We need a concentric clutch slave cylinder for cars with a manual gearbox: the hydraulic ring round the input shaft that pushes the turning fingers of the clutch spring. Garages fit it along with a new clutch, so it has to arrive as one unit that stays together in the hand. Plan on 100,000 a year.

The gearbox has a flat face with two M8 threads 91 mm apart and the shaft midway. The shaft is 26 mm and wants 1 mm clear all round. Keep the base inside a 150 mm circle, apart from the line. The car's line plug (7.9 mm shank, 9.8 mm collar) clips in 154 mm out along the bolt line, 16 mm to one side and 50 mm from the gearbox face, with the mouth facing outward and tipped 37° toward the clutch. With a new disc the fingertips sit 79 mm from the gearbox face, give or take 1.5. We push them 8 mm away from the gearbox, and wear brings them up to 9 mm closer to it. They touch on a 48 mm circle round a 40 mm hole, which is free up to 95 mm from the gearbox. The clutch cover's opening is 85 mm, and the clutch can sit 1 mm off the shaft's axis.

Release takes 1,800 N. The pedal gives 35 bar and 6 cm³. It must stand 70 bar with the clutch in place. With the pedal up, keep 80 to 200 N on the fingers so the contact doesn't skid. Engine speed goes to 7,000 rpm, fluid is DOT 3 or 4, it's -40 to 120 °C in there and full of clutch dust. Stay under 0.8 kg. Between our own plant and regular suppliers we can cast, forge, machine, press, sinter, weld, mould plastics and rubber, form wire, heat-treat and plate, and we buy catalogue parts.

The designer's answer:

**Where the fingers can be**

The fingertips range from 79 - 9 - 1.5 = 68.5 mm from the gearbox (worn disc, pedal up) to 79 + 8 + 1.5 = 88.5 mm (new disc, pedal down). That is 20 mm of travel. I put the stops at 68 and 92 mm, a stroke of 24 mm.

The heaviest case is the 70 bar proof with the clutch in place. The moving parts then carry the full fluid force while standing still. In service they carry 1,800 N while turning. I rate the design a little higher, at 2,000 N and 80 bar.

**How big a piston the pedal allows**

Force sets the smallest area: 1,800 N / 3.5 MPa = 514 mm². Fluid sets the largest: 6,000 mm³ / 8 mm = 750 mm².

The shaft needs a 28 mm passage. A tube 32 mm outside with a 1.42 mm wall gives 29.2 mm and suits a stock O-ring. Round that tube, the area limits allow a bore of 41.0 to 44.5 mm. I take 43 mm: π(21.5² - 16²) = 648 mm². Release then needs 27.8 bar and 5.2 cm³.

**A separate tube for the inner wall**

The inner wall of the chamber could be cast in one with the housing. A cast wall of 3 mm inside the same 32 mm would leave a 26 mm passage, which is the shaft with no clearance. A deep-drawn steel tube keeps the wall thin, and its track can be hardened and ground for the seal. At 70 bar the fluid squeezes it with 7 × 16 / 1.42 = 79 MPa.

The tube's flange sits in the back of the housing and is staked there. An O-ring in the housing's floor seals on the tube's outside, so no pressure reaches the flange and the stakes bear only seal drag. The groove is 1.15 mm deep for a 1.5 mm cord, a squeeze of 23%.

**Keeping the bearing on the fingers**

A spring must push the bearing forward over the whole stroke. Inside the chamber it would be hidden and clean, and the 5.5 mm gap would take the wire. But at the rear stop only 3 mm is left behind the seal, and a spring of 5.5 turns of 3.5 mm wire is 19 mm long when solid. The shortest height would grow from 68 to about 84 mm.

So the spring goes round the outside of the barrel. With 3.5 mm wire, a 57.3 mm mean diameter and 3.5 active coils, its rate is 80,000 × 3.5⁴ / (8 × 57.3³ × 3.5) = 2.3 N/mm. From a free length of 114 mm it gives about 119 N extended and 174 N at the rear stop. It presses on the bearing's carrier, not on the fluid side.

**Meeting fingers at 7,000 rpm**

A plain carbon ring would be simplest. On a 48 mm circle it slides at 17.6 m/s. At a friction of 0.1, even 150 N of preload makes 15 N × 17.6 m/s = 260 W all the time, and release makes 3.2 kW. It has to be a ball bearing.

A catalogue bearing would still need a thrust plate and a mounting flange. Rings pressed from 1.9 mm strip include both. Eighteen 6 mm balls run at a 35° contact angle, so 1,800 N puts 1,800 / (18 × sin 35°) = 174 N on each. The outer ring turns with the clutch. Its flat face reaches from 41 to 53 mm in diameter, which covers the fingers' 48 mm circle.

The clutch may sit 1 mm off axis. The inner ring therefore rests on a flat of the carrier with about 1.2 mm of room all round, and a dished spring clamps it there. The fingers push the bearing to their own centre and friction holds it.

**Staying in one piece off the car**

A steel stop ring sits over the tube's end, and its skirt is closed into a groove there. A cone in the piston closes over the skirt, so the spring's push presses the ring's bead into the groove. The bead bears on π(16² - 15.45²) = 54 mm², or 2.2 MPa under the spring.

A moulded PA6 ring that snaps on would do for the spring alone. But a foot on the pedal before the gearbox is back pumps the unit up with no clutch in front. Then 30 bar puts 38 MPa on the bead, and 70 bar, 4,536 + 119 = 4,655 N, about 86 MPa. PA6 could let go, throw the bearing and spray fluid.

Steel holds it; S235 yields at 235 MPa. The groove's flank leans 30° and spreads the skirt with 4,655 × tan 30° / 2π = 428 N, or 100 MPa on the 4.3 mm² round the bead. The tube under the groove sees 4,655 / 77 = 60 MPa, and the piston's cone and ledge 4,655 / 104 = 45 MPa.

With a worn disc, the ring stands up to 17 mm beyond the thrust face, inside the fingers' hole. It is 34.2 mm across and ends 85.5 mm from the gearbox. The hole is 40 mm and free to 95 mm.

**Fluid in, dust out**

The pipe, 4.76 mm with a 0.7 mm wall, runs from an M10 x 1 port in the housing to a connector at the plug's position. Both joints are bubble flares to ISO 4038. The connector holds an O-ring, and a wire clip that drops behind the plug's collar.

A silicone bellows covers spring and barrel. Its foot lies under the spring seat, its front bead hooks over the carrier, and a notch in the housing lets it breathe. The bearing has its own two lip seals. The main seal and both O-rings are EPDM, because brake fluid swells the common oil-resistant rubbers.

**Making 100,000 a year**

- **Housing:** die-cast A380 aluminium, which keeps the mass down. It needs draft, even walls and machining stock. The bore is honed and hard anodised, and the casting's pores are sealed with resin.
- **Tube, carrier, spring seat, bearing shield and seal holder:** pressed from DC01 strip, each in one thickness with generous bends, except the holder's collar, which is ironed to half and set to a sharp corner. The tube is then case hardened and ground.
- **Bearing rings:** drawn from 16MnCr5, case hardened, with ground tracks.
- **Piston:** moulded in PPS-GF40, which stands hot brake fluid. Bore and head are turned afterwards, leaving 0.1 mm a side behind the seal.
- **Cage:** moulded, with snaps shallow enough to spring off its core.
- **Stop ring:** turned from S235 tube with its skirt flared, then zinc plated.
- **Rubber:** the main seal and bellows are moulded alone. The bearing's lips, of a low-temperature FKM, are vulcanised to a thin holder and to the shield, so no hardened ring goes into a hot mould.
- **Nuts, connector and clip:** cold formed, turned from hexagon bar, and bent from wire.
- **Springs:** the large one is coiled, the dished one pressed from hard strip.
- **Bought:** balls and both O-rings.

**Building it up**

1. Put the O-ring into the housing, push the tube in from behind and stake it.
2. Set on the bellows, spring seat and spring.
3. Build the bearing aside: inner ring, cage, balls, dished spring, outer ring with its front seal, grease, then the shield, which is rolled over the outer ring's shoulder.
4. Snap the main seal to the piston, crimp on the carrier, set the bearing on it and flare the carrier's collar over the dished spring.
5. Slide this over the tube, hold it down, set on the stop ring and close its skirt into the groove with a collet. Hook the bellows over the carrier.
6. Thread the nuts onto the bent pipe, flare its ends and screw it in. Add the connector with its seal and clip.

**Check against the brief**

- **One unit off the car:** met; the stop ring holds the 119 N spring with 2.2 MPa on its bead. For 70 bar on top of it, the tube's flange is still open (see below).
- **Bolts and shaft:** met; holes 91 mm apart, and 1.6 mm clear round the shaft.
- **Base in 150 mm:** met; about 134 mm over the port boss.
- **Line plug position:** met; the mouth is 154 mm out, 16 mm aside and 50 mm from the gearbox, tipped 37°.
- **Travel:** met as drawn; 3.5 mm spare in front, but only 0.5 mm behind with a worn disc and the worst tolerance. The unit's own tolerances must fit in that and are still to be added up.
- **Fingers' hole:** met; 2.9 mm a side round the stop ring, 1.9 mm with the clutch off centre.
- **85 mm cover opening:** met by the bearing at 71 mm. The bellows is 74 mm extended; its bulge when folded is to be tested.
- **1 mm misalignment:** met, with 1.2 mm.
- **1,800 N from 35 bar and 6 cm³:** met, at 27.8 bar and 5.2 cm³.
- **70 bar:** the barrel sees 7 × 21.5 / 3.5 = 43 MPa and the piston's nose 4,536 N / 288 mm² = 16 MPa. The balls' tracks then carry about 4.7 kN standing still, and the outer ring bends between the fingers at 24 mm radius and the balls' contacts at 33 mm. Neither is worked out yet, and both must be before the whole unit is proof tested, against a clutch and loose.
- **80 to 200 N on the fingers:** the spring gives 119 to 174 N, and seal drag, estimated at 10 N, makes that 109 to 184 N. Whether the bellows' push and the spring's tolerance fit in the 16 N left is to be measured.
- **7,000 rpm, heat, cold and dust:** to be tested, above all the FKM lips at -40 °C. Common FKM goes stiff at about -20 °C, so the lips are of a low-temperature grade, which costs more and must pass that test before release.
- **0.8 kg:** estimated at 0.67 kg, to be weighed.

Weak spots:

- Pumped up loose to 70 bar, the tube pulls on its flange with 48 N per mm of its circumference, 4 mm inside the housing's seat. The bend there sees up to 6 × 48 × 4 / 1.42² = 570 MPa at its surface. The soft core may yield under that. Before release, either a case depth that carries it is worked out, or the flange gets thicker or the seat moves inward.
- The tube's wall drops to 0.8 mm under the stop ring's groove and 0.6 mm at its tip, both outside the fluid.
- The bearing's lips are bent by only 0.15 and 0.3 mm. The front one eases at speed; what is left at 7,000 rpm must be worked out.
- Nothing keys the piston against turning; friction of the spring's ends and the seal must hold it, which is to be tested. If it creeps, it needs a key.

design.py (build123d, millimetres) builds the pieces and their assembly, and ends with product, the parts list, where each made piece names the folder of its shop programs. Its other words: bodies: what moves as one, the first standing still; joins: how the copies of a body hold; joints: a tree, each at 0 in the pose drawn; stops: copies that meet at the end of a range; springs: their two ends; order: each copy with the way it comes from, and how far; show: about six seconds of the product at work; stands: false if it is held, hung or bolted down; mounted: what a wall, door or bench holds; part_of: the larger machine; carries: the load of its use; yearly: how many are made in a year; spec: the ratings, loads, sizes and flows of such a product.

FILE: design.py
"""Concentric clutch slave cylinder with release bearing, fully extended by its own spring."""
from math import cos, pi, radians, sin, tan

from build123d import *


HEIGHT = 92  # gearbox face to thrust face
STROKE = 24
PRESSURE, RELEASE_LOAD = 80, 2000  # bar at proof, with the bearing held at mid stroke; newtons, which take about 30 bar

# Housing; z = 0 is the gearbox face
FLANGE_R, FLANGE_H = 56, 7
PLATEAU_R, PLATEAU_H = 38, 12
BARREL_R, BARREL_H, BORE_R, LEAD_IN = 25, 50, 21.5, 1
FLOOR_Z, RELIEF = 8.5, 0.2  # the chamber's back wall and the hone's run-out above it
BOLT_X, BOLT_D, BOLT_CHAMFER, PAD_R, PAD_H = 45.5, 8.5, 0.3, 9, 10  # two M8 bolts
SPOT_R, SPOT_L = 9.5, 7  # milled room for a bolt's head
RIB_ANGLES, RIB_W, RIB_H = (-98, 142), 9, 8  # the first carries the drain notch
FIELD_ANGLES, FIELD_W, FIELD_DEPTH = (-82, -30), 9.525, 0.8  # the curved marking field
PORT_X, PORT_Y, PORT_Z, BOSS_R = 62.5, 16, 8, 8
LUG_X, LUG_Y, LUG_H = 59, 27, 14
BOSS_X, DUCT_D, DUCT_END = 43, 3.3, 11  # the boss's inner end, and the ISO 4038 passage through to the chamber
POCKETS = (  # cored from the back: radius, width, height, span and places in degrees
    (BOLT_X, 13.5, 3.3, 34, (90, 144, 216, 270, 324)), (BOLT_X - 2, 10, 3.3, 38, (35,)), (BOLT_X + 5, 4.5, 3.3, 2, (10,)),
    (31.1, 8.4, 8.5, 86, (95, 199, 329)), (31.1, 8.4, 3.8, 2, (32, 264)), (28.4, 7.5, 4.2, 4, (33,)))
GLAND_R, GLAND_Z, GLAND_W, CORD = 17.15, 5.5, 2, 1.5  # groove for O-ring 32 x 1.5
STAKES = 6  # they bear only the seal's drag, as no pressure reaches the tube's flange
DRAFT, STOCK, CAST_FLOOR_Z = 2, 0.5, FLOOR_Z + 0.3

# Port M10 x 1 for an ISO 4038 bubble flare, in housing and connector
THREAD_D, PITCH, TAP_DEPTH, NUT_DEPTH = 10, 1, 12.5, 13
FLARE_R, FLARE_H = 3.55, 1.6
CONE = tan(radians(31))  # a drill's 118 degree cone for the standard's 115
SEAT_DEPTH = NUT_DEPTH + FLARE_H + FLARE_R * CONE  # to the tip of the seat's cone

# Guide tube and stop ring
TUBE_R, TUBE_T, TUBE_H = 16, 1.52, 82
TUBE_FLANGE_R, TUBE_SEAT_Z, TUBE_BEND, TUBE_CHAMFER, TUBE_BREAK = 22.5, 1.7, 3.3, 0.7, 0.4
TUBE_LEAD, TUBE_LEAD_H = 0.8, 2.2  # lead-in for both seals
GRIND = 0.1  # grinding stock
TUBE_BACK = TUBE_SEAT_Z + GRIND - TUBE_T  # the flange stays clear of the gearbox
TUBE_SEAT_R, PILOT_R = TUBE_FLANGE_R + 0.1, TUBE_R + 0.03
GROOVE_Z, GROOVE_FLOOR, GROOVE_DEPTH, CATCH_ANGLE, RAMP_ANGLE = 78.5, 1, 0.6, 30, 15  # the seals ride out of it on the ramp
STOP_BORE_R, STOP_R, STOP_TOP = 14.7, 17.1, 85.5
STOP_Z, STOP_CONE, OVERTRAVEL = 75.4, 0.6, 0.3

# Bearing and carrier; z = 0 is the thrust face
RING_R, RING_H, RING_T, OPENING_R = 35, 14, 1.9, 20.4
RING_BREAK = 0.4
BALL_D, BALLS, CONTACT, TRACK_R = 6, 18, 35, 3.1
BEND_R = TRACK_R - GRIND
OUTER_TRACK = Vector(RING_R - RING_T - BEND_R, -8)  # centre of the outer track's arc
SHIFT = Vector(TRACK_R - BALL_D / 2, 0).rotate(Axis.Z, CONTACT)
BALL, INNER_TRACK = OUTER_TRACK + SHIFT, OUTER_TRACK + 2 * SHIFT
INNER_BORE_R, INNER_TOP, INNER_BEND, INNER_LIP_R = 20.5, -3.8, 3.9, 29.1
SHIELD_T, SHIELD_ROLL = 0.46, 28  # degrees by which its wall is rolled over the outer ring's shoulder
SHIELD_BORE_R, SHIELD_TOP = 27.6, -13.2
HOLDER_T, HOLDER_H, HOLDER_R, HOLDER_FIT = 0.61, 1.5, 25.8, 0.08  # the front seal's holder
HOLDER_BORE = 2 * OPENING_R + HOLDER_FIT - HOLDER_T  # its collar is ironed to half the strip
LAND_DEPTH, FRONT_ANGLE, REAR_ANGLE = 0.15, 30, 222  # ground lands for the bearing's lips
FRONT_TOUCH, REAR_TOUCH = 0.3, 0.15  # how far these are bent; at speed the front lip eases and the rear one tightens
CAGE_R, CAGE_Z, CAGE_BACK, BALL_PLAY, CLAW, HORN = (29.6, 31.6), (-12.4, -6.2), 2, 0.1, 0.1, 0.8
CARRIER_T, COLLAR_R, COLLAR_TOP = 0.76, 18.3, -2.1
CUP_R, CARRIER_R, SPRING_TOP, RIM_TOP = 24.1, 34.5, -15.4, -16.9
CRIMP_Z, CRIMP = -11, 0.6
DISH_T, DISH_R, DISH_PRELOAD = 0.38, 23, 0.4  # clamps with 100 N

# Piston and main seal; z = 0 is the piston's back
PISTON_Z, PISTON_WALL, HEAD_H, GUSSET, PLAY = 43, 3, 3, 7, 0.1
NOSE_R = CUP_R - CARRIER_T - PLAY
NOSE_TOP = HEIGHT + INNER_TOP - RING_T - CARRIER_T - PISTON_Z
TONGUE_R, TONGUE_H, BARB = (18, 19.3), 2.5, 0.4
SEAL_H, SEAL_BODY, LIP_H, LIP_NOSE, LIP, HEEL = 7.5, 4.2, 2.2, 0.6, 0.4, 0.25

# Preload spring and its rear seat
WIRE, SPRING_R, COILS, FREE = 3.5, 30.4, 3.5, 114
SEAT_T, SEAT_BORE_R, SEAT_R, SEAT_STEP = 0.76, 26.6, 33.2, 1.2

# Bellows; z = 0 is its foot
CREST_R, FIRST_CREST, FOLD, FOLDS, CUFF_R, BEAD_R = 37, 14, 8.5, 6, 35, 35.4
CUFF_CREST = 7.5  # a smaller fold above the cuff
ROOT_R, BELLOWS_T, FOOT_R, FOOT_H, BEAD_STRETCH = 32.8, 0.9, 27.3, 1.5, 0.014
SEAT_Z = PLATEAU_H + 0.9 * FOOT_H  # the spring squeezes the foot
SPRING_Z = SEAT_Z + SEAT_T
SPRING_L = HEIGHT + SPRING_TOP - CARRIER_T - SPRING_Z

# Pipe, tube nuts, connector and clip
PIPE_D, PIPE_WALL, PIPE_LEGS, PIPE_ANGLE, PIPE_BEND = 4.76, 0.7, (48.5, 35.5), 37, 14
NUT_AF, NUT_L, NUT_HEAD, NUT_BORE, NUT_TIP_D, NUT_TIP = 11, 20.5, 4.8, 5, 8.4, 3
NUT_THREAD = (NUT_TIP + 0.5, NUT_L - NUT_HEAD - 1.5 * PITCH)
HEX_AF, HEX_Z, CONNECTOR_L, NECK_R, END_R, CONNECTOR_ROLL = 17.462, (1, 39), 47.5, 6.25, 7.5, 43
SLOT_Z, SLOT_W, SLOT_X, CLIP_D = 42, 1.2, 4, 1.1
PLUG_D, PLUG_Z, MOUTH_D, MOUTH_Z = 8, 28, 10, 39.5  # socket for an 8 mm clip-in line plug (7.9 shank, 9.8 collar)
RING_GROOVE_D, RING_GROOVE_Z, RING_GROOVE_W, PLUG_RING_D, PLUG_CORD = 10.2, 34, 2, 7.5, 1.5  # for O-ring 7.5 x 1.5
CLIP_BOW, CLIP_KNEE, CLIP_HOOK, CLIP_TIP, CLIP_ANGLE, CLIP_BEND = 10, 4.2, 2.7, 3, 40, 2.2
SLOT_KNEE = CLIP_KNEE - 0.5  # from here the slots' floors fall away under the clip's hooks

PORT = Location((PORT_X, PORT_Y, PORT_Z), (0, -90, 0))  # z points into the boss
UP = (Align.CENTER, Align.CENTER, Align.MIN)


def section(*corners):
    """Half section about Z through corners (r, z) or (r, z, radius)."""
    with BuildSketch(Plane.XZ) as half:
        with BuildLine():
            FilletPolyline([c[:2] for c in corners], radius=[(*c, 0)[2] for c in corners], close=True)
        make_face()
    return half.sketch


def underside(line, t):
    """The other face of a sheet whose upper face is this line of corners."""
    points = [Vector(c[:2]) for c in line]
    normals = [(b - a).normalized().rotate(Axis.Z, -90) for a, b in zip(points, points[1:])]
    out = []
    for corner, p, m, n in zip(line, points, normals[:1] + normals, normals + normals[-1:]):
        q = p + (m + n) * t / (1 + m.dot(n))
        out.append((q.X, q.Y, *(r + (t if m.cross(n).Z > 0 else -t) for r in corner[2:])))
    return out


def sheet(line, t):
    """Half section of an even wall."""
    return section(*line, *underside(line, t)[::-1])


def polar(centre, r, angle):
    """The corner (r, z) at this distance and angle from a centre in the half section."""
    return tuple(Vector(centre) + Vector(r, 0).rotate(Axis.Z, angle))[:2]


def port():
    """Half section of a flare port, from z = 0 inward along +Z."""
    r = (THREAD_D - PITCH) / 2
    return section((0, 0), (THREAD_D / 2, 0), (THREAD_D / 2, TAP_DEPTH), (r, TAP_DEPTH), (r, SEAT_DEPTH - r * CONE), (0, SEAT_DEPTH))


def lean(height):
    return height * tan(radians(DRAFT))


def drilled(d, depth):
    """Half section of a drilled hole, from z = 0 to the drill's tip."""
    return section((0, 0), (d / 2, 0), (d / 2, depth - d / 2 * CONE), (0, depth))


def drafted(outline, z0, z1, angle, radius):
    """A cast pad or core: the outline at z0, leaning in up to z1, with its top edge rounded."""
    with BuildPart() as pad:
        extrude(Pos(0, 0, z0) * outline, z1 - z0, dir=(0, 0, 1))
        draft(pad.faces().sort_by(Axis.Z)[1:-1], Plane.XY.offset(z0), angle)
        fillet(pad.edges().group_by(Axis.Z)[-1], radius)
    return pad.part


def pocket(r, width, height, span):
    """A curved, round-ended core about +X, with draft."""
    foot, tip = width / 2, width / 2 - height * tan(radians(5))
    end = revolve(section((0, -1), (foot, -1), (tip, height, 1.2), (0, height)), revolution_arc=180)
    run = revolve(section((r - foot, -1), (r + foot, -1), (r + tip, height, 1.2), (r - tip, height, 1.2)), revolution_arc=span)
    return Rot(0, 0, -span / 2) * (run + Pos(r, 0) * Rot(0, 0, 180) * end + Rot(0, 0, span) * Pos(r, 0) * end)


PORT_CORE = section((0, -1), (4.2, -1), (3.7, NUT_DEPTH + 1, 0.8), (0, NUT_DEPTH + 3))


def make_casting():
    """The housing as it leaves the die, with stock on its back, bores, floor, barrel top and port face."""
    top = BARREL_H + STOCK
    lug = drafted(Pos(LUG_X - 4, LUG_Y - 5) * RectangleRounded(8.5, 11, 2.5), -STOCK, LUG_H, DRAFT, 1.5)
    duct = drafted(Pos(PLATEAU_R + 1, PORT_Y) * RectangleRounded(28, 9, 3), FLANGE_H - 2, PLATEAU_H - 0.2, DRAFT, 2.5)
    pad = drafted(Pos(BOLT_X - 3.5, 0) * RectangleRounded(2 * PAD_R + 8.6, 2 * PAD_R + 2.2, PAD_R - 1), FLANGE_H - 2, PAD_H, 10, 0.8)
    web = drafted(Pos(BOLT_X, PAD_R - 1.5) * RectangleRounded(2 * PAD_R + 1, PAD_R + 2, 1.5), 0, PAD_H, DRAFT, 0.6)  # ties the pad to the boss
    rib = drafted(Pos(BOLT_X - 6, 0) * SlotCenterToCenter(12, RIB_W + 1.4), FLANGE_H - 1, RIB_H, 20, 0.8)
    notch = mirror(drafted(Pos(BARREL_R + 11, 0) * RectangleRounded(20, RIB_W + 0.8, 2), -PLATEAU_H - 1, -RIB_H, 5, 0.8), Plane.XY)
    pockets = [Rot(0, 0, place) * core for *sizes, places in POCKETS for core in [pocket(*sizes)] for place in places]
    with BuildPart() as casting:
        with BuildSketch(Plane.YZ.offset(BOSS_X)):  # port boss
            with Locations((PORT_Y, -STOCK)):
                Trapezoid(2 * BOSS_R + 2 * lean(PORT_Z), PORT_Z + BOSS_R + STOCK, 90 - DRAFT, align=(Align.CENTER, Align.MIN))
            fillet(vertices().group_by(Axis.Y)[-1], BOSS_R - 0.2)
        extrude(amount=PORT_X + STOCK - BOSS_X)
        split(bisect_by=Plane((BOSS_X, 0, 0), z_dir=(1, 0, -0.1)))
        for end in (0, -1):
            fillet(casting.faces().sort_by(Axis.X)[end].edges().sort_by(Axis.Z)[1:], 2)
        revolve(section(  # flange, plateau and barrel
            (TUBE_FLANGE_R - 0.3, -STOCK), (FLANGE_R, -STOCK), (FLANGE_R - lean(FLANGE_H), FLANGE_H, 1.5),
            (PLATEAU_R + lean(5), FLANGE_H, 1.5), (PLATEAU_R, PLATEAU_H, 1.2), (BARREL_R + 1, PLATEAU_H, 0.8), (BARREL_R, top),
            (BORE_R - 0.15, top), (BORE_R - 0.9, CAST_FLOOR_Z, 0.8), (PILOT_R - 0.6, CAST_FLOOR_Z), (PILOT_R - 0.4, TUBE_SEAT_Z + TUBE_BEND - 0.2),
            (PILOT_R + TUBE_BEND - 0.1, TUBE_SEAT_Z - STOCK), (TUBE_FLANGE_R - STOCK, TUBE_SEAT_Z - STOCK, 0.8)))
        with PolarLocations(0, 2):
            add(pad)
        add([lug, duct, web])
        add([Rot(0, 0, angle) * rib for angle in RIB_ANGLES])
        add(Rot(0, 0, RIB_ANGLES[0]) * notch, mode=Mode.SUBTRACT)  # drains and vents the bellows
        add(pockets, mode=Mode.SUBTRACT)
        with Locations((BOLT_X, 0, -STOCK), (-BOLT_X, 0, -STOCK)):  # cored bolt holes
            Cone(BOLT_D / 2 - 0.25, BOLT_D / 2 - 0.8, PAD_H + STOCK, align=UP, mode=Mode.SUBTRACT)
        add(PORT * revolve(PORT_CORE, mode=Mode.PRIVATE), mode=Mode.SUBTRACT)
    return casting.part


def make_housing_blank():
    """The machined housing, before the tube is staked in."""
    casting = make_casting()
    with BuildPart() as housing:
        add(casting)
        split(bisect_by=Plane.XY)
        split(bisect_by=Plane.XY.offset(BARREL_H), keep=Keep.BOTTOM)
        split(bisect_by=Plane.YZ.offset(PORT_X), keep=Keep.BOTTOM)
        revolve(section(  # tube seat, pilot, floor, bore and the seal's lead-in
            (0, 0), (TUBE_SEAT_R, 0), (TUBE_SEAT_R, TUBE_SEAT_Z), (PILOT_R + TUBE_BEND, TUBE_SEAT_Z), (PILOT_R, TUBE_SEAT_Z + TUBE_BEND),
            (PILOT_R, FLOOR_Z), (BORE_R, FLOOR_Z), (BORE_R, BARREL_H - 3 * LEAD_IN), (BORE_R + LEAD_IN, BARREL_H), (0, BARREL_H)), mode=Mode.SUBTRACT)
        for r, z in ((GLAND_R, GLAND_Z), (BORE_R + RELIEF, FLOOR_Z)):  # O-ring groove and run-out
            with Locations((0, 0, z)):
                Cylinder(r, GLAND_W, align=UP, mode=Mode.SUBTRACT)
        with BuildSketch(Plane.XY.offset(PAD_H)):
            with PolarLocations(BOLT_X + SPOT_L / 2, 2):
                SlotCenterToCenter(SPOT_L, 2 * SPOT_R)
        extrude(amount=10, mode=Mode.SUBTRACT)
        with Locations((BOLT_X, 0, PAD_H), (-BOLT_X, 0, PAD_H)):
            CounterSinkHole(BOLT_D / 2, BOLT_D / 2 + BOLT_CHAMFER, counter_sink_angle=90)
        with BuildSketch(Plane.XY.offset(FLANGE_H)):  # marking field
            SlotArc(Edge.make_circle(BOLT_X, Plane.XY, *FIELD_ANGLES), FIELD_W)
        extrude(amount=-FIELD_DEPTH, mode=Mode.SUBTRACT)
        add(PORT * revolve(port() + drilled(DUCT_D, PORT_X - DUCT_END), mode=Mode.PRIVATE), mode=Mode.SUBTRACT)
    return housing.part


def make_housing():
    """With the stakes that hold the tube's flange."""
    blank, r, h = make_housing_blank(), TUBE_FLANGE_R, TUBE_BACK + TUBE_CHAMFER
    with BuildPart() as housing:
        add(blank)
        lug = revolve(section((r - h, 0), (r + 0.2, 0), (r + 0.2, h), (r, h)), revolution_arc=10, mode=Mode.PRIVATE)
        dent = revolve(section((r + 0.7, 0), (r + 1.8, 0), (r + 0.7, h)), revolution_arc=10, mode=Mode.PRIVATE)
        with PolarLocations(0, STAKES):
            add(lug)
            add(dent, mode=Mode.SUBTRACT)
    return housing.part


def tube_line(top, rim):
    return [(TUBE_R + GRIND, top), (TUBE_R + GRIND, TUBE_SEAT_Z + GRIND, TUBE_BEND - GRIND), (rim, TUBE_SEAT_Z + GRIND)]


def catch(r):
    """The corner at this radius on the flank where the stop ring bears in its groove."""
    return r, GROOVE_Z + (r - TUBE_R) * tan(radians(CATCH_ANGLE))


def groove_line(r):
    """The stop ring's groove from its ramp to its flank, both run out to this radius."""
    floor, z = catch(TUBE_R - GROOVE_DEPTH)
    return [(r, z - GROOVE_FLOOR - (r - floor) / tan(radians(RAMP_ANGLE))), (floor, z - GROOVE_FLOOR), (floor, z), catch(r)]


def make_guide_tube():
    with BuildPart() as tube:
        revolve(sheet(tube_line(TUBE_H, TUBE_FLANGE_R), TUBE_T))
        for side, size in ((0, TUBE_CHAMFER), (-1, TUBE_BREAK)):  # the stakes fill the larger chamfer
            chamfer(tube.edges().filter_by(GeomType.CIRCLE).group_by(SortBy.RADIUS)[-1].sort_by(Axis.Z)[side], size)
        revolve(section(  # ground flange and track, stop ring's groove and lead-in
            (TUBE_FLANGE_R, TUBE_SEAT_Z), (TUBE_R, TUBE_SEAT_Z, TUBE_BEND), *groove_line(TUBE_R),
            (TUBE_R, TUBE_H - TUBE_LEAD_H), (TUBE_R - TUBE_LEAD, TUBE_H), (TUBE_FLANGE_R, TUBE_H)), mode=Mode.SUBTRACT)
    return tube.part


def make_stop_ring(formed=True):
    """The piston's cone closes over its skirt, so that the load presses the bead into the groove.

    formed: with the skirt closed into the groove; before that it is flared, and its bead clears the tube.
    """
    bore, seat = TUBE_R + 0.05, TUBE_H + OVERTRAVEL
    bead, z = catch(bore - GROOVE_DEPTH)
    flare = 0 if formed else GROOVE_DEPTH + 0.05
    with BuildPart() as ring:
        revolve(section((STOP_BORE_R, seat), (STOP_BORE_R, STOP_TOP, 0.6), (STOP_R, STOP_TOP, 0.4),
                        (STOP_R + flare, STOP_Z + STOP_CONE), (STOP_R - STOP_CONE + flare, STOP_Z), (bore - 0.05 + flare, STOP_Z),
                        (bead + flare, z - GROOVE_FLOOR + OVERTRAVEL), (bead + flare, z), (bore + flare, catch(bore)[1]), (bore, seat, 0.4)))
    return ring.part


TONGUE = [(TONGUE_R[0], 0, 0.4), (TONGUE_R[0] + 0.05, -TONGUE_H), (TONGUE_R[1], -TONGUE_H), (TONGUE_R[1] + BARB, 0.8 - TONGUE_H),
          (TONGUE_R[1] + BARB, 1.1 - TONGUE_H), (TONGUE_R[1], 1.2 - TONGUE_H, 0.3), (TONGUE_R[1], 0, 0.4)]  # the seal snaps over it


def make_piston(stock=0):
    """stock: what the mould leaves on the bore and the head, which are turned to back the seal closely."""
    bore, head, land = TUBE_R + PLAY, BORE_R - PLAY + stock, STOP_R - STOP_CONE
    wall, shoulder, ledge = bore + PISTON_WALL, BARREL_H + STROKE - PISTON_Z, STOP_Z - PISTON_Z
    groove, hollow = HEIGHT + CRIMP_Z - PISTON_Z, NOSE_R - 3.7
    with BuildPart() as piston:
        revolve(section(
            (bore - stock, 0), *TONGUE, (head, 0), (head, HEAD_H - 1 - stock), (wall + 0.3, HEAD_H + 1, 2),  # head
            (wall, shoulder - GUSSET, 8), (BORE_R - 0.7, shoulder - 0.09, 0.6), (NOSE_R, shoulder + 0.04),  # stem, gusset and rear stop
            (NOSE_R, groove - 1.6), (NOSE_R - CRIMP + 0.05, groove, 1.5), (NOSE_R, groove + 1.6), (NOSE_R, NOSE_TOP, 1.3),  # nose
            (hollow + 0.2, NOSE_TOP), (hollow, ledge + hollow - land, 1.5), (land, ledge), (bore - 3 * stock, ledge)))  # cone for the stop ring
    return piston.part


def make_main_seal():
    """A U-cup, drawn free: its heel clears both walls, and only its lips press on them; their bevelled noses lead it in."""
    band = LIP_NOSE - SEAL_H
    with BuildPart() as seal:
        revolve(section(
            (TUBE_R + HEEL, 0), *TONGUE, (BORE_R - HEEL, 0),
            (BORE_R - HEEL, LIP_H - SEAL_H), (BORE_R + LIP, band + 0.25), (BORE_R + LIP, band), (BORE_R - 0.1, -SEAL_H), (BORE_R - 0.7, -SEAL_H),  # outer lip
            (BORE_R - 1.7, -SEAL_BODY, 0.6), (TUBE_R + 1.7, -SEAL_BODY, 0.6),
            (TUBE_R + 0.7, -SEAL_H), (TUBE_R + 0.1, -SEAL_H), (TUBE_R - LIP, band), (TUBE_R - LIP, band + 0.25), (TUBE_R + HEEL, LIP_H - SEAL_H)))  # inner lip
    return seal.part

def carrier_line(formed=False):
    """formed: with the collar flared over the centring spring and the cup crimped to the piston."""
    flat = INNER_TOP - RING_T
    collar = [(COLLAR_R + 0.55, COLLAR_TOP - 0.45), (COLLAR_R, COLLAR_TOP - 0.9, 0.3)] if formed else [(COLLAR_R, COLLAR_TOP + 0.2)]
    bead = [(CUP_R, CRIMP_Z + 1.7, 1.5), (CUP_R - CRIMP, CRIMP_Z, 0.8), (CUP_R, CRIMP_Z - 1.7, 1.5)] if formed else []
    return [*collar, (COLLAR_R, flat, 1), (CUP_R, flat, 2), *bead, (CUP_R, SPRING_TOP, 1.5),
            (SPRING_R + 0.6, SPRING_TOP, 2), (SPRING_R + 2.1, RIM_TOP, 1.5), (CARRIER_R, RIM_TOP)]


def make_carrier(formed=True):
    with BuildPart() as carrier:
        revolve(sheet(carrier_line(formed), CARRIER_T))
    return carrier.part


DISH_LINE = [(COLLAR_R + 0.1, COLLAR_TOP - 0.8), (DISH_R, INNER_TOP + DISH_T - DISH_PRELOAD)]

def make_centring_spring():
    with BuildPart() as spring:
        revolve(section(*DISH_LINE, *[(r, z - DISH_T) for r, z in DISH_LINE[::-1]]))
    return spring.part


SHOULDER_Z = OUTER_TRACK.Y + (BEND_R + RING_T) * tan(radians(31))
OUTER_LINE = [(OPENING_R, 0), (30, 0, 5.5), (RING_R - 3.1, SHOULDER_Z + 3.1 * tan(radians(28)), 1.6), (RING_R, SHOULDER_Z, BEND_R + RING_T), (RING_R, -RING_H)]
SKIRT_R = OUTER_TRACK.X + TRACK_R


def make_outer_ring():
    with BuildPart() as ring:
        revolve(sheet(OUTER_LINE, RING_T))
        rims = ring.edges().filter_by(GeomType.CIRCLE)
        chamfer([rims.group_by(SortBy.RADIUS)[-1].sort_by(Axis.Z)[0], rims.filter_by(lambda e: abs(e.radius - OPENING_R) < 0.01).sort_by(Axis.Z)[0]], RING_BREAK)
        with BuildSketch(Plane.XZ):  # ground track and skirt
            with Locations(OUTER_TRACK):
                Circle(TRACK_R)
                Rectangle(TRACK_R, RING_H, align=(Align.MIN, Align.MAX))
        revolve(mode=Mode.SUBTRACT)
    return ring.part


WALL_R, LIP_Z = INNER_TRACK.X - BEND_R, INNER_TRACK.Y - BEND_R
INNER_LINE = [(INNER_BORE_R, INNER_TOP), (WALL_R, INNER_TOP, INNER_BEND), (WALL_R, LIP_Z, BEND_R), (INNER_TRACK.X + 1, LIP_Z)]
INNER_SHOULDER = (WALL_R - INNER_BEND, INNER_TOP - INNER_BEND)  # centre of that bend
FRONT_LAND = [polar(INNER_SHOULDER, (INNER_BEND - LAND_DEPTH) / cos(radians(a)), FRONT_ANGLE + a) for a in (-17, 17)]
REAR_LAND = [polar(INNER_TRACK, (BEND_R + RING_T - LAND_DEPTH) / cos(radians(a)), REAR_ANGLE + a) for a in (15, -15)]


def make_inner_ring():
    with BuildPart() as ring:
        revolve(sheet(INNER_LINE, RING_T))
        Cylinder(INNER_LIP_R, 2 * RING_H, mode=Mode.INTERSECT)
        with BuildSketch(Plane.XZ):  # ground track
            with Locations(INNER_TRACK):
                Circle(TRACK_R)
                Rectangle(TRACK_R, RING_H, align=(Align.MAX, Align.MIN))
        revolve(mode=Mode.SUBTRACT)
        for land, angle in ((FRONT_LAND, FRONT_ANGLE), (REAR_LAND, REAR_ANGLE)):
            revolve(section(*land, *[polar(corner, 1, angle) for corner in land[::-1]]), mode=Mode.SUBTRACT)
    return ring.part


def make_ball():
    with BuildPart() as ball:
        Sphere(BALL_D / 2)
    return ball.part


def make_cage():
    """A back ring with two thin horns round each ball, which spring over it."""
    (r0, r1), (z0, z1), pocket_r, mouth = CAGE_R, CAGE_Z, BALL_D / 2 + BALL_PLAY, BALL_D / 2 - CLAW
    with BuildPart() as cage:
        with Locations((0, 0, z0)):
            Cylinder(r1 + 1, CAGE_BACK, align=UP)
            with PolarLocations(BALL.X, BALLS):
                Cone(pocket_r + HORN + 0.15, pocket_r + HORN - 0.05, z1 - z0, align=UP)
        revolve(section((r0, z0), (r1, z0), (r1 - 0.1, z1), (r0 + 0.1, z1)), mode=Mode.INTERSECT)
        with Locations((0, 0, BALL.Y)), PolarLocations(BALL.X, BALLS):
            Sphere(pocket_r, mode=Mode.SUBTRACT)
            Cone(mouth - 0.04, mouth + 0.06, BALL_D / 2, align=UP, mode=Mode.SUBTRACT)
    return cage.part


def shield_line(formed=False):
    """formed: with the wall closed on the outer ring's skirt and rolled over its shoulder."""
    shoulder, r = BEND_R + RING_T, RING_R if formed else RING_R + 0.05
    reach = shoulder * tan(radians(SHIELD_ROLL / 2))
    knee = (r, OUTER_TRACK.Y + reach)
    rim = [(*knee, shoulder), polar(knee, reach + 0.2, 90 + SHIELD_ROLL)] if formed else [(r, knee[1] + reach + 0.1)]
    return [(SHIELD_BORE_R, SHIELD_TOP), (INNER_LIP_R + 0.6, SHIELD_TOP, 1.4), (INNER_LIP_R + 2, -RING_H, 1), (r, -RING_H, 0.6), *rim]


def make_shield(formed=True):
    with BuildPart() as shield:  # a cap that seats on the skirt's end, holds the grease, and keeps the bearing together
        revolve(sheet(shield_line(formed), SHIELD_T))
    return shield.part


REAR_LIP = [polar(INNER_TRACK, BEND_R + RING_T - LAND_DEPTH - REAR_TOUCH + off, REAR_ANGLE + a) for off, a in ((0, 2), (0, -2), (0.6, -3))]


def make_rear_seal():
    shield, back = make_shield(), SHIELD_TOP - 1.3
    with BuildPart() as seal:  # bonded round the shield's inner edge, its lip on the inner ring's land
        revolve(section((SHIELD_BORE_R - 1.2, back, 0.5), (SHIELD_BORE_R + 1.3, back), (SHIELD_BORE_R + 1.4, SHIELD_TOP), (SHIELD_BORE_R - 0.4, SHIELD_TOP), *REAR_LIP))
        add(shield, mode=Mode.SUBTRACT)
    return seal.part


FRONT_LIP = [polar(INNER_SHOULDER, INNER_BEND - LAND_DEPTH - FRONT_TOUCH + off, FRONT_ANGLE + a) for off, a in ((0.65, -4), (0, 0))]


def make_seal_holder():
    bore, collar, top, back = HOLDER_BORE / 2, OPENING_R + HOLDER_FIT / 2, HOLDER_H - RING_T, -RING_T - HOLDER_T
    with BuildPart() as holder:  # pressed into the outer ring's opening, up to its flange
        revolve(section((bore, top), (collar, top), (collar, -RING_T), (HOLDER_R, -RING_T), (HOLDER_R, back), (bore, back, HOLDER_T / 2)))
    return holder.part


def make_bearing_seal():
    holder, top, z = make_seal_holder(), -RING_T - 0.2, -RING_T - HOLDER_T - 0.85
    with BuildPart() as seal:  # bonded round the holder's rim, its lip on the inner ring's shoulder
        revolve(section((HOLDER_R - 1.2, top), (HOLDER_R + 0.9, top), *FRONT_LIP, (HOLDER_R + 0.2, z, 0.4), (HOLDER_R - 1.1, z, 0.3)))
        add(holder, mode=Mode.SUBTRACT)
    return seal.part


SEAT_LINE = [(SEAT_BORE_R, SEAT_T), (SPRING_R + 0.3, SEAT_T, 1), (SPRING_R + 1.5, SEAT_T + SEAT_STEP, 1.8), (SEAT_R, SEAT_T + SEAT_STEP)]


def make_spring_seat():
    with BuildPart() as seat:
        revolve(sheet(SEAT_LINE, SEAT_T))
    return seat.part


def make_spring():
    with BuildPart() as spring:
        Cylinder(SPRING_R, SPRING_L, align=UP)
        Hole(SPRING_R - WIRE)
    return spring.part


def make_bellows():
    rim, groove = HEIGHT + RIM_TOP - PLATEAU_H, CARRIER_R * (1 - BEAD_STRETCH)
    folds = [corner for z in (FIRST_CREST + k * FOLD for k in reversed(range(FOLDS)))
             for corner in ((CREST_R + 0.4, z, 1.1), (ROOT_R, z - FOLD / 2, 0.5))]
    wall = [(BEAD_R - 0.6, rim - 1.3), (ROOT_R, FIRST_CREST + (FOLDS - 0.5) * FOLD - 1, 0.5), *folds,
            (CREST_R - 0.3, CUFF_CREST, 1.1), (CUFF_R, CUFF_CREST - 2.2, 0.5), (CUFF_R, FOOT_H)]
    with BuildPart() as bellows:
        revolve(sheet(wall, BELLOWS_T))
        revolve(section((FOOT_R, 0), (CUFF_R - 1, 0), (CUFF_R, FOOT_H), (FOOT_R, FOOT_H)))  # foot
        revolve(section(  # bead, stretched over the carrier's rim
            (ROOT_R, rim + 1.6), (BEAD_R, rim + 1.6, 0.8), (BEAD_R, rim - 0.6), (BEAD_R - 1.2, rim - 2), (ROOT_R, rim - 2),
            (ROOT_R, rim - CARRIER_T), (groove, rim - CARRIER_T), (groove, rim), (ROOT_R, rim)))
    return bellows.part


PIPE_END = Pos(PIPE_LEGS[0], 0, 0) * Rot(0, 90 - PIPE_ANGLE, 0) * Pos(0, 0, PIPE_LEGS[1])  # z points out of the pipe
PIPE_START = Rot(0, -90, 0)


def make_tube(extra=0):
    """The bent pipe before it is flared, longer at each end by extra."""
    with BuildPart() as pipe:
        with BuildLine():
            FilletPolyline((-extra, 0, 0), (PIPE_LEGS[0], 0, 0), (PIPE_END * Pos(0, 0, extra)).position, radius=PIPE_BEND)
        with BuildSketch(Plane.YZ.offset(-extra)):
            Circle(PIPE_D / 2)
            Circle(PIPE_D / 2 - PIPE_WALL, mode=Mode.SUBTRACT)
        sweep()
    return pipe.part


def make_pipe():
    bore = PIPE_D / 2 - PIPE_WALL
    flare = revolve(section((bore, 0), (FLARE_R, 0, 0.3), (FLARE_R, FLARE_H, 0.3), (bore, FLARE_H + (FLARE_R - bore) * CONE)))
    with BuildPart() as pipe:
        add(make_tube())
        with Locations(PIPE_START, PIPE_END):
            add(flare)
    return pipe.part


def make_tube_nut():
    neck, corner, shank = NUT_L - NUT_HEAD, NUT_AF / 2 / cos(pi / 6), (THREAD_D - 0.65 * PITCH) / 2
    with BuildPart() as nut:
        revolve(section((NUT_BORE / 2, 0), (NUT_TIP_D / 2, 0), (NUT_TIP_D / 2, NUT_TIP), (shank, NUT_THREAD[0]),
                        *[(THREAD_D / 2, z) for z in NUT_THREAD], (shank, NUT_THREAD[1]), (shank, neck),
                        (NUT_AF / 2, neck), (corner + 0.05, neck + 0.42), (corner + 0.05, NUT_L - 0.42), (NUT_AF / 2, NUT_L), (NUT_BORE / 2, NUT_L)))
        with BuildSketch():
            RegularPolygon(NUT_AF / 2, 6, major_radius=False)
        extrude(amount=NUT_L, mode=Mode.INTERSECT)
    return nut.part


HEX_R = HEX_AF / 2 / cos(pi / 6) + 0.1
NUT_END = [(NECK_R, 0), (NECK_R, HEX_Z[0]), (HEX_R - 0.6, HEX_Z[0]), (HEX_R, HEX_Z[0] + 0.6)]
PLUG_END = [(END_R - 0.7, CONNECTOR_L), (END_R - 0.7, CONNECTOR_L - 0.8), (END_R, CONNECTOR_L - 1.5), (END_R, HEX_Z[1] + 0.8), (HEX_R, HEX_Z[1] - 0.8)]
SLOT_FLOOR = [(SLOT_X, END_R), (SLOT_X, -SLOT_KNEE), polar((SLOT_X, -SLOT_KNEE), 5, -90 - CLIP_ANGLE)]


def make_connector():
    top = CONNECTOR_L
    with BuildPart() as body:
        with BuildSketch():
            RegularPolygon(HEX_AF / 2, 6, major_radius=False)
        extrude(amount=top)
        revolve(section((0, 0), *NUT_END, *PLUG_END[::-1], (0, top)), mode=Mode.INTERSECT)
        revolve(port(), mode=Mode.SUBTRACT)
        revolve(section((0, 0), (DUCT_D / 2, 0), (DUCT_D / 2, PLUG_Z - (PLUG_D - DUCT_D) / 2 * CONE), (PLUG_D / 2, PLUG_Z), (PLUG_D / 2, RING_GROOVE_Z),
                        (RING_GROOVE_D / 2, RING_GROOVE_Z), (RING_GROOVE_D / 2, RING_GROOVE_Z + RING_GROOVE_W), (PLUG_D / 2, RING_GROOVE_Z + RING_GROOVE_W),
                        (PLUG_D / 2, MOUTH_Z - (MOUTH_D - PLUG_D) / 2 * CONE), (MOUTH_D / 2, MOUTH_Z), (MOUTH_D / 2, top), (0, top)), mode=Mode.SUBTRACT)
        with BuildSketch(Plane.XY.offset(SLOT_Z)):
            Polygon(*SLOT_FLOOR, (HEX_R, SLOT_FLOOR[-1][1]), (HEX_R, SLOT_FLOOR[0][1]), align=None)
            mirror(about=Plane.YZ)
        extrude(amount=SLOT_W / 2, both=True, mode=Mode.SUBTRACT)
    return body.part


def clip_leg():
    """From the flared tip, which leads the leg past the mouth, over the hook to the bow."""
    knee = (-CLIP_KNEE, SLOT_X + CLIP_D / 2)
    hook = polar(knee, CLIP_HOOK, 180 + CLIP_ANGLE)
    return [polar(hook, CLIP_TIP, 180 - CLIP_ANGLE), hook, knee, (CLIP_BOW, knee[1])]


def make_clip():
    leg = clip_leg()
    with BuildPart() as clip:
        with BuildLine() as path:
            FilletPolyline(*leg, *[(u, -v) for u, v in leg[::-1]], radius=CLIP_BEND)
        with BuildSketch(Plane(path.line @ 0, z_dir=path.line % 0)):
            Circle(CLIP_D / 2)
        sweep()
    return clip.part


def make_o_ring(bore, cord):
    with BuildPart() as ring:
        Torus((bore + cord) / 2, cord / 2)
    return ring.part


FRONT = Pos(0, 0, HEIGHT)
PIPE = Pos(PORT_X - NUT_DEPTH, PORT_Y, PORT_Z)
CONNECTOR = PIPE * PIPE_END * Pos(0, 0, -NUT_DEPTH) * Rot(0, 0, -CONNECTOR_ROLL - 60)

if __name__ == "__main__":
    nut, ball = make_tube_nut(), make_ball()
    assembly = Compound(children=[
        Location() * make_housing(),  # Housing-1
        Pos(0, 0, GLAND_Z + GLAND_W / 2) * make_o_ring(2 * TUBE_R, CORD),  # Tube O-ring-1
        Location() * make_guide_tube(),  # Guide tube-1
        Location() * make_stop_ring(),  # Stop ring-1
        Pos(0, 0, PLATEAU_H) * make_bellows(),  # Bellows-1
        Pos(0, 0, SEAT_Z) * make_spring_seat(),  # Spring seat-1
        Pos(0, 0, SPRING_Z) * make_spring(),  # Preload spring-1
        Pos(0, 0, PISTON_Z) * make_piston(),  # Piston-1
        Pos(0, 0, PISTON_Z) * make_main_seal(),  # Main seal-1
        FRONT * make_carrier(),  # Carrier-1
        FRONT * make_centring_spring(),  # Centring spring-1
        FRONT * make_inner_ring(),  # Inner ring-1
        FRONT * make_cage(),  # Cage-1
        *[place * Pos(0, 0, HEIGHT + BALL.Y) * ball for place in PolarLocations(BALL.X, BALLS)],  # Ball
        FRONT * make_bearing_seal(),  # Bearing seal-1
        FRONT * make_seal_holder(),  # Seal holder-1
        FRONT * make_outer_ring(),  # Outer ring-1
        FRONT * make_shield(),  # Bearing shield-1
        FRONT * make_rear_seal(),  # Rear seal-1
        PIPE * make_pipe(),  # Pipe-1
        PIPE * PIPE_START * Rot(180, 0, 15) * nut,  # Tube nut-1
        PIPE * PIPE_END * Rot(180, 0, 0) * nut,  # Tube nut-2
        CONNECTOR * make_connector(),  # Connector-1
        CONNECTOR * Pos(0, 0, RING_GROOVE_Z + RING_GROOVE_W / 2) * make_o_ring(PLUG_RING_D, PLUG_CORD),  # Connector O-ring-1
        CONNECTOR * Pos(0, 0, SLOT_Z) * Rot(0, 0, 90) * make_clip(),  # Clip-1
    ])

Z = [0, 0, 1]
BALL_COPIES = [f"Ball-{k + 1}" for k in range(BALLS)]
ORBIT = (1 + BALL_D / 2 * cos(radians(CONTACT)) / BALL.X) / 2  # cage turns for each turn of the outer ring
LINE_WAY = [cos(radians(PIPE_ANGLE)), 0, sin(radians(PIPE_ANGLE))]


def made(folder, material, finish, **more):
    return {"folder": folder, "material": material, "finish": finish, **more}


def thread(male, start, end):
    return {"male": male, "d": THREAD_D, "pitch": PITCH, "from": start, "to": end}


product = {
    "name": "Concentric clutch slave cylinder",
    "yearly": 100000,
    "part_of": "car clutch",
    "pieces": {
        "Housing": made("housing", "aluminium A380", "#6e625a aluminium", set=True,  # its pores are also sealed with resin
                        threads=[thread(False, [PORT_X, PORT_Y, PORT_Z], [PORT_X - TAP_DEPTH, PORT_Y, PORT_Z])]),
        "Guide tube": made("guide_tube", "steel DC01", "blackened steel"),
        "Stop ring": made("stop_ring", "mild steel S235", "zinc steel", set=True),
        "Bellows": made("bellows", "silicone", "#237a3a rubber"),
        "Spring seat": made("spring_seat", "steel DC01", "zinc steel"),
        "Preload spring": made("preload_spring", "spring steel", "blackened steel"),
        "Piston": made("piston", "PPS-GF40", "black plastic"),
        "Main seal": made("main_seal", "rubber EPDM", "black rubber"),
        "Carrier": made("carrier", "steel DC01", "#6a665c steel", set=True),
        "Centring spring": made("centring_spring", "spring steel", "blackened steel", flexible=True),
        "Inner ring": made("inner_ring", "case-hardening steel 16MnCr5", "steel"),
        "Outer ring": made("outer_ring", "case-hardening steel 16MnCr5", "#8c8270 steel"),
        "Cage": made("cage", "PA6-GF30", "black plastic"),
        "Bearing seal": made("bearing_seal", "rubber FKM", "black rubber"),  # a low-temperature grade, as for the rear seal
        "Seal holder": made("seal_holder", "steel DC01", "blackened steel"),
        "Bearing shield": made("bearing_shield", "steel DC01", "#8c7f74 steel", set=True),
        "Rear seal": made("rear_seal", "rubber FKM", "black rubber"),
        "Pipe": made("pipe", "mild steel S235", "black paint", set=True),
        "Tube nut": made("tube_nut", "cold-heading steel C10C", "zinc steel", threads=[thread(True, *[[0, 0, z] for z in NUT_THREAD])]),
        "Connector": made("connector", "aluminium 6061-T6", "aluminium", threads=[thread(False, [0, 0, 0], [0, 0, TAP_DEPTH])]),
        "Clip": made("clip", "spring steel", "blackened steel", flexible=True),
        "Ball": {"bought": f"BALL {BALL_D}"},
        "Tube O-ring": {"bought": "ORING 32x1.5", "material": "rubber EPDM"},
        "Connector O-ring": {"bought": "ORING 7.5x1.5", "material": "rubber EPDM"},
    },
    "bodies": {
        "frame": ["Housing-1"],
        "piston": ["Piston-1", "Main seal-1", "Carrier-1", "Centring spring-1", "Inner ring-1", "Preload spring-1", "Bellows-1"],
        "outer ring": ["Outer ring-1", "Seal holder-1", "Bearing seal-1", "Bearing shield-1", "Rear seal-1"],
        "cage": ["Cage-1", *BALL_COPIES],  # each ball also rolls in its pocket
    },
    "joins": [
        ["Housing-1", "Guide tube-1", "stake"],
        ["Stop ring-1", "Guide tube-1", "crimp"],
        ["Main seal-1", "Piston-1", "snap"],
        ["Carrier-1", "Piston-1", "crimp"],
        ["Carrier-1", "Centring spring-1", "stake"],  # the collar is flared over its inner edge, which is still free to pivot
        ["Bellows-1", "Carrier-1", "snap"],
        ["Bearing shield-1", "Outer ring-1", "crimp"],
        ["Rear seal-1", "Bearing shield-1", "overmould"],
        ["Seal holder-1", "Outer ring-1", "press"],
        ["Bearing seal-1", "Seal holder-1", "overmould"],
        *[[copy, "Cage-1", "snap"] for copy in BALL_COPIES],
        ["Clip-1", "Connector-1", "snap"],
    ],
    "joints": [
        {"name": "stroke", "type": "slide", "on": "frame", "moves": "piston", "at": [0, 0, PISTON_Z], "axis": Z, "range": [-STROKE, 0]},  # the friction of the spring's ends and the seal keeps it from turning
        {"name": "spin", "type": "hinge", "on": "piston", "moves": "outer ring", "at": [0, 0, HEIGHT + BALL.Y], "axis": Z},
        {"name": "orbit", "type": "hinge", "on": "piston", "moves": "cage", "at": [0, 0, HEIGHT + BALL.Y], "axis": Z},  # the rolling balls take it round with the outer ring
    ],
    "stops": [
        {"joint": "stroke", "at": 0, "between": ["Piston-1", "Stop ring-1"]},
        {"joint": "stroke", "at": -STROKE, "between": ["Piston-1", "Housing-1"]},
    ],
    "springs": [
        {"copy": "Preload spring-1", "from": ["frame", [0, 0, SPRING_Z]], "to": ["piston", [0, 0, SPRING_Z + SPRING_L]]},
        {"copy": "Bellows-1", "from": ["frame", [0, 0, PLATEAU_H]], "to": ["piston", [0, 0, HEIGHT + RIM_TOP]]},  # a boot that folds, with no preload
    ],
    "order": [
        {"put": ["Housing-1"]},
        {"put": ["Tube O-ring-1"], "from": [0, 0, -1], "travel": 15},
        {"put": ["Guide tube-1"], "from": [0, 0, -1], "travel": 90},
        {"put": ["Bellows-1"], "from": Z, "travel": 80},  # its bead is hooked over the carrier once the stop ring is on
        {"put": ["Spring seat-1"], "from": Z, "travel": 80},
        {"put": ["Preload spring-1"], "from": Z, "travel": 80},
        {"group": "bearing", "steps": [
            {"put": ["Inner ring-1"]},
            {"put": ["Cage-1"], "from": Z, "travel": 15},
            {"put": BALL_COPIES, "from": Z, "travel": 15},
            {"put": ["Centring spring-1"], "from": Z, "travel": 10},
            {"group": "sealed ring", "steps": [
                {"put": ["Outer ring-1"]},
                {"group": "front seal", "steps": [{"put": ["Seal holder-1"]}, {"put": ["Bearing seal-1"], "from": [0, 0, -1], "travel": 5}]},
                {"put": ["@front seal"], "from": [0, 0, -1], "travel": 20}]},
            {"put": ["@sealed ring"], "from": Z, "travel": 20},  # then 2.5 g of high-temperature polyurea grease go between the balls, for life
            {"group": "cap", "steps": [{"put": ["Bearing shield-1"]}, {"put": ["Rear seal-1"], "from": [0, 0, -1], "travel": 5}]},
            {"put": ["@cap"], "from": [0, 0, -1], "travel": 15}]},
        {"group": "slider", "steps": [
            {"put": ["Piston-1"]},
            {"put": ["Main seal-1"], "from": [0, 0, -1], "travel": 10},
            {"put": ["Carrier-1"], "from": Z, "travel": 20},
            {"put": ["@bearing"], "from": Z, "travel": 20}]},
        {"put": ["@slider"], "from": Z, "travel": 55},  # the seal's lips are wetted with silicone grease
        {"put": ["Stop ring-1"], "from": Z, "travel": 20},  # while the slider is held down; a collet then closes its skirt
        {"group": "line", "steps": [
            {"put": ["Pipe-1"]},
            {"put": ["Tube nut-1"], "from": [-1, 0, 0], "travel": 25},
            {"put": ["Tube nut-2"], "from": LINE_WAY, "travel": 25}]},
        {"put": ["@line"], "from": [1, 0, 0], "travel": 25},  # flared by now; the nuts are screwed home
        {"group": "coupling", "steps": [
            {"put": ["Connector-1"]},
            {"put": ["Connector O-ring-1"], "from": LINE_WAY, "travel": 15},
            {"put": ["Clip-1"], "from": list(CONNECTOR.y_axis.direction), "travel": 20}]},
        {"put": ["@coupling"], "from": LINE_WAY, "travel": 25},
    ],
    "stands": False, "mounted": ["Housing-1"],

    "carries": [{"on": ["Outer ring-1"], "newtons": RELEASE_LOAD}],
    "spec": {
        "size": [None, 2 * FLANGE_R, HEIGHT],
        "mates": [["Housing-1", f"holes {2 * BOLT_X:g}"]],
        "loads": [{"in": "Housing-1", "bar": PRESSURE}, {"in": "Pipe-1", "bar": PRESSURE}, {"in": "Connector-1", "bar": PRESSURE}],
        "work": [{"drive": "stroke", "by": "fluid", "out": "stroke", "travel": STROKE, "newtons": RELEASE_LOAD}],
        "flows": [{"of": "brake fluid", "bar": PRESSURE, "in": list((CONNECTOR * Pos(0, 0, PLUG_Z + 2)).position), "out": [-(TUBE_R + BORE_R) / 2, 0, FLOOR_Z + 2], "bore": 2.5}],
    },

    "show": [
        {"move": {"stroke": -13}, "seconds": 1.5},
        {"move": {"stroke": -4, "spin": 360, "orbit": 360 * ORBIT}, "seconds": 1.5},
        {"move": {"stroke": -13, "spin": 720, "orbit": 720 * ORBIT}, "seconds": 1.5},
        {"move": {"stroke": 0}, "seconds": 1.5},
    ],
}
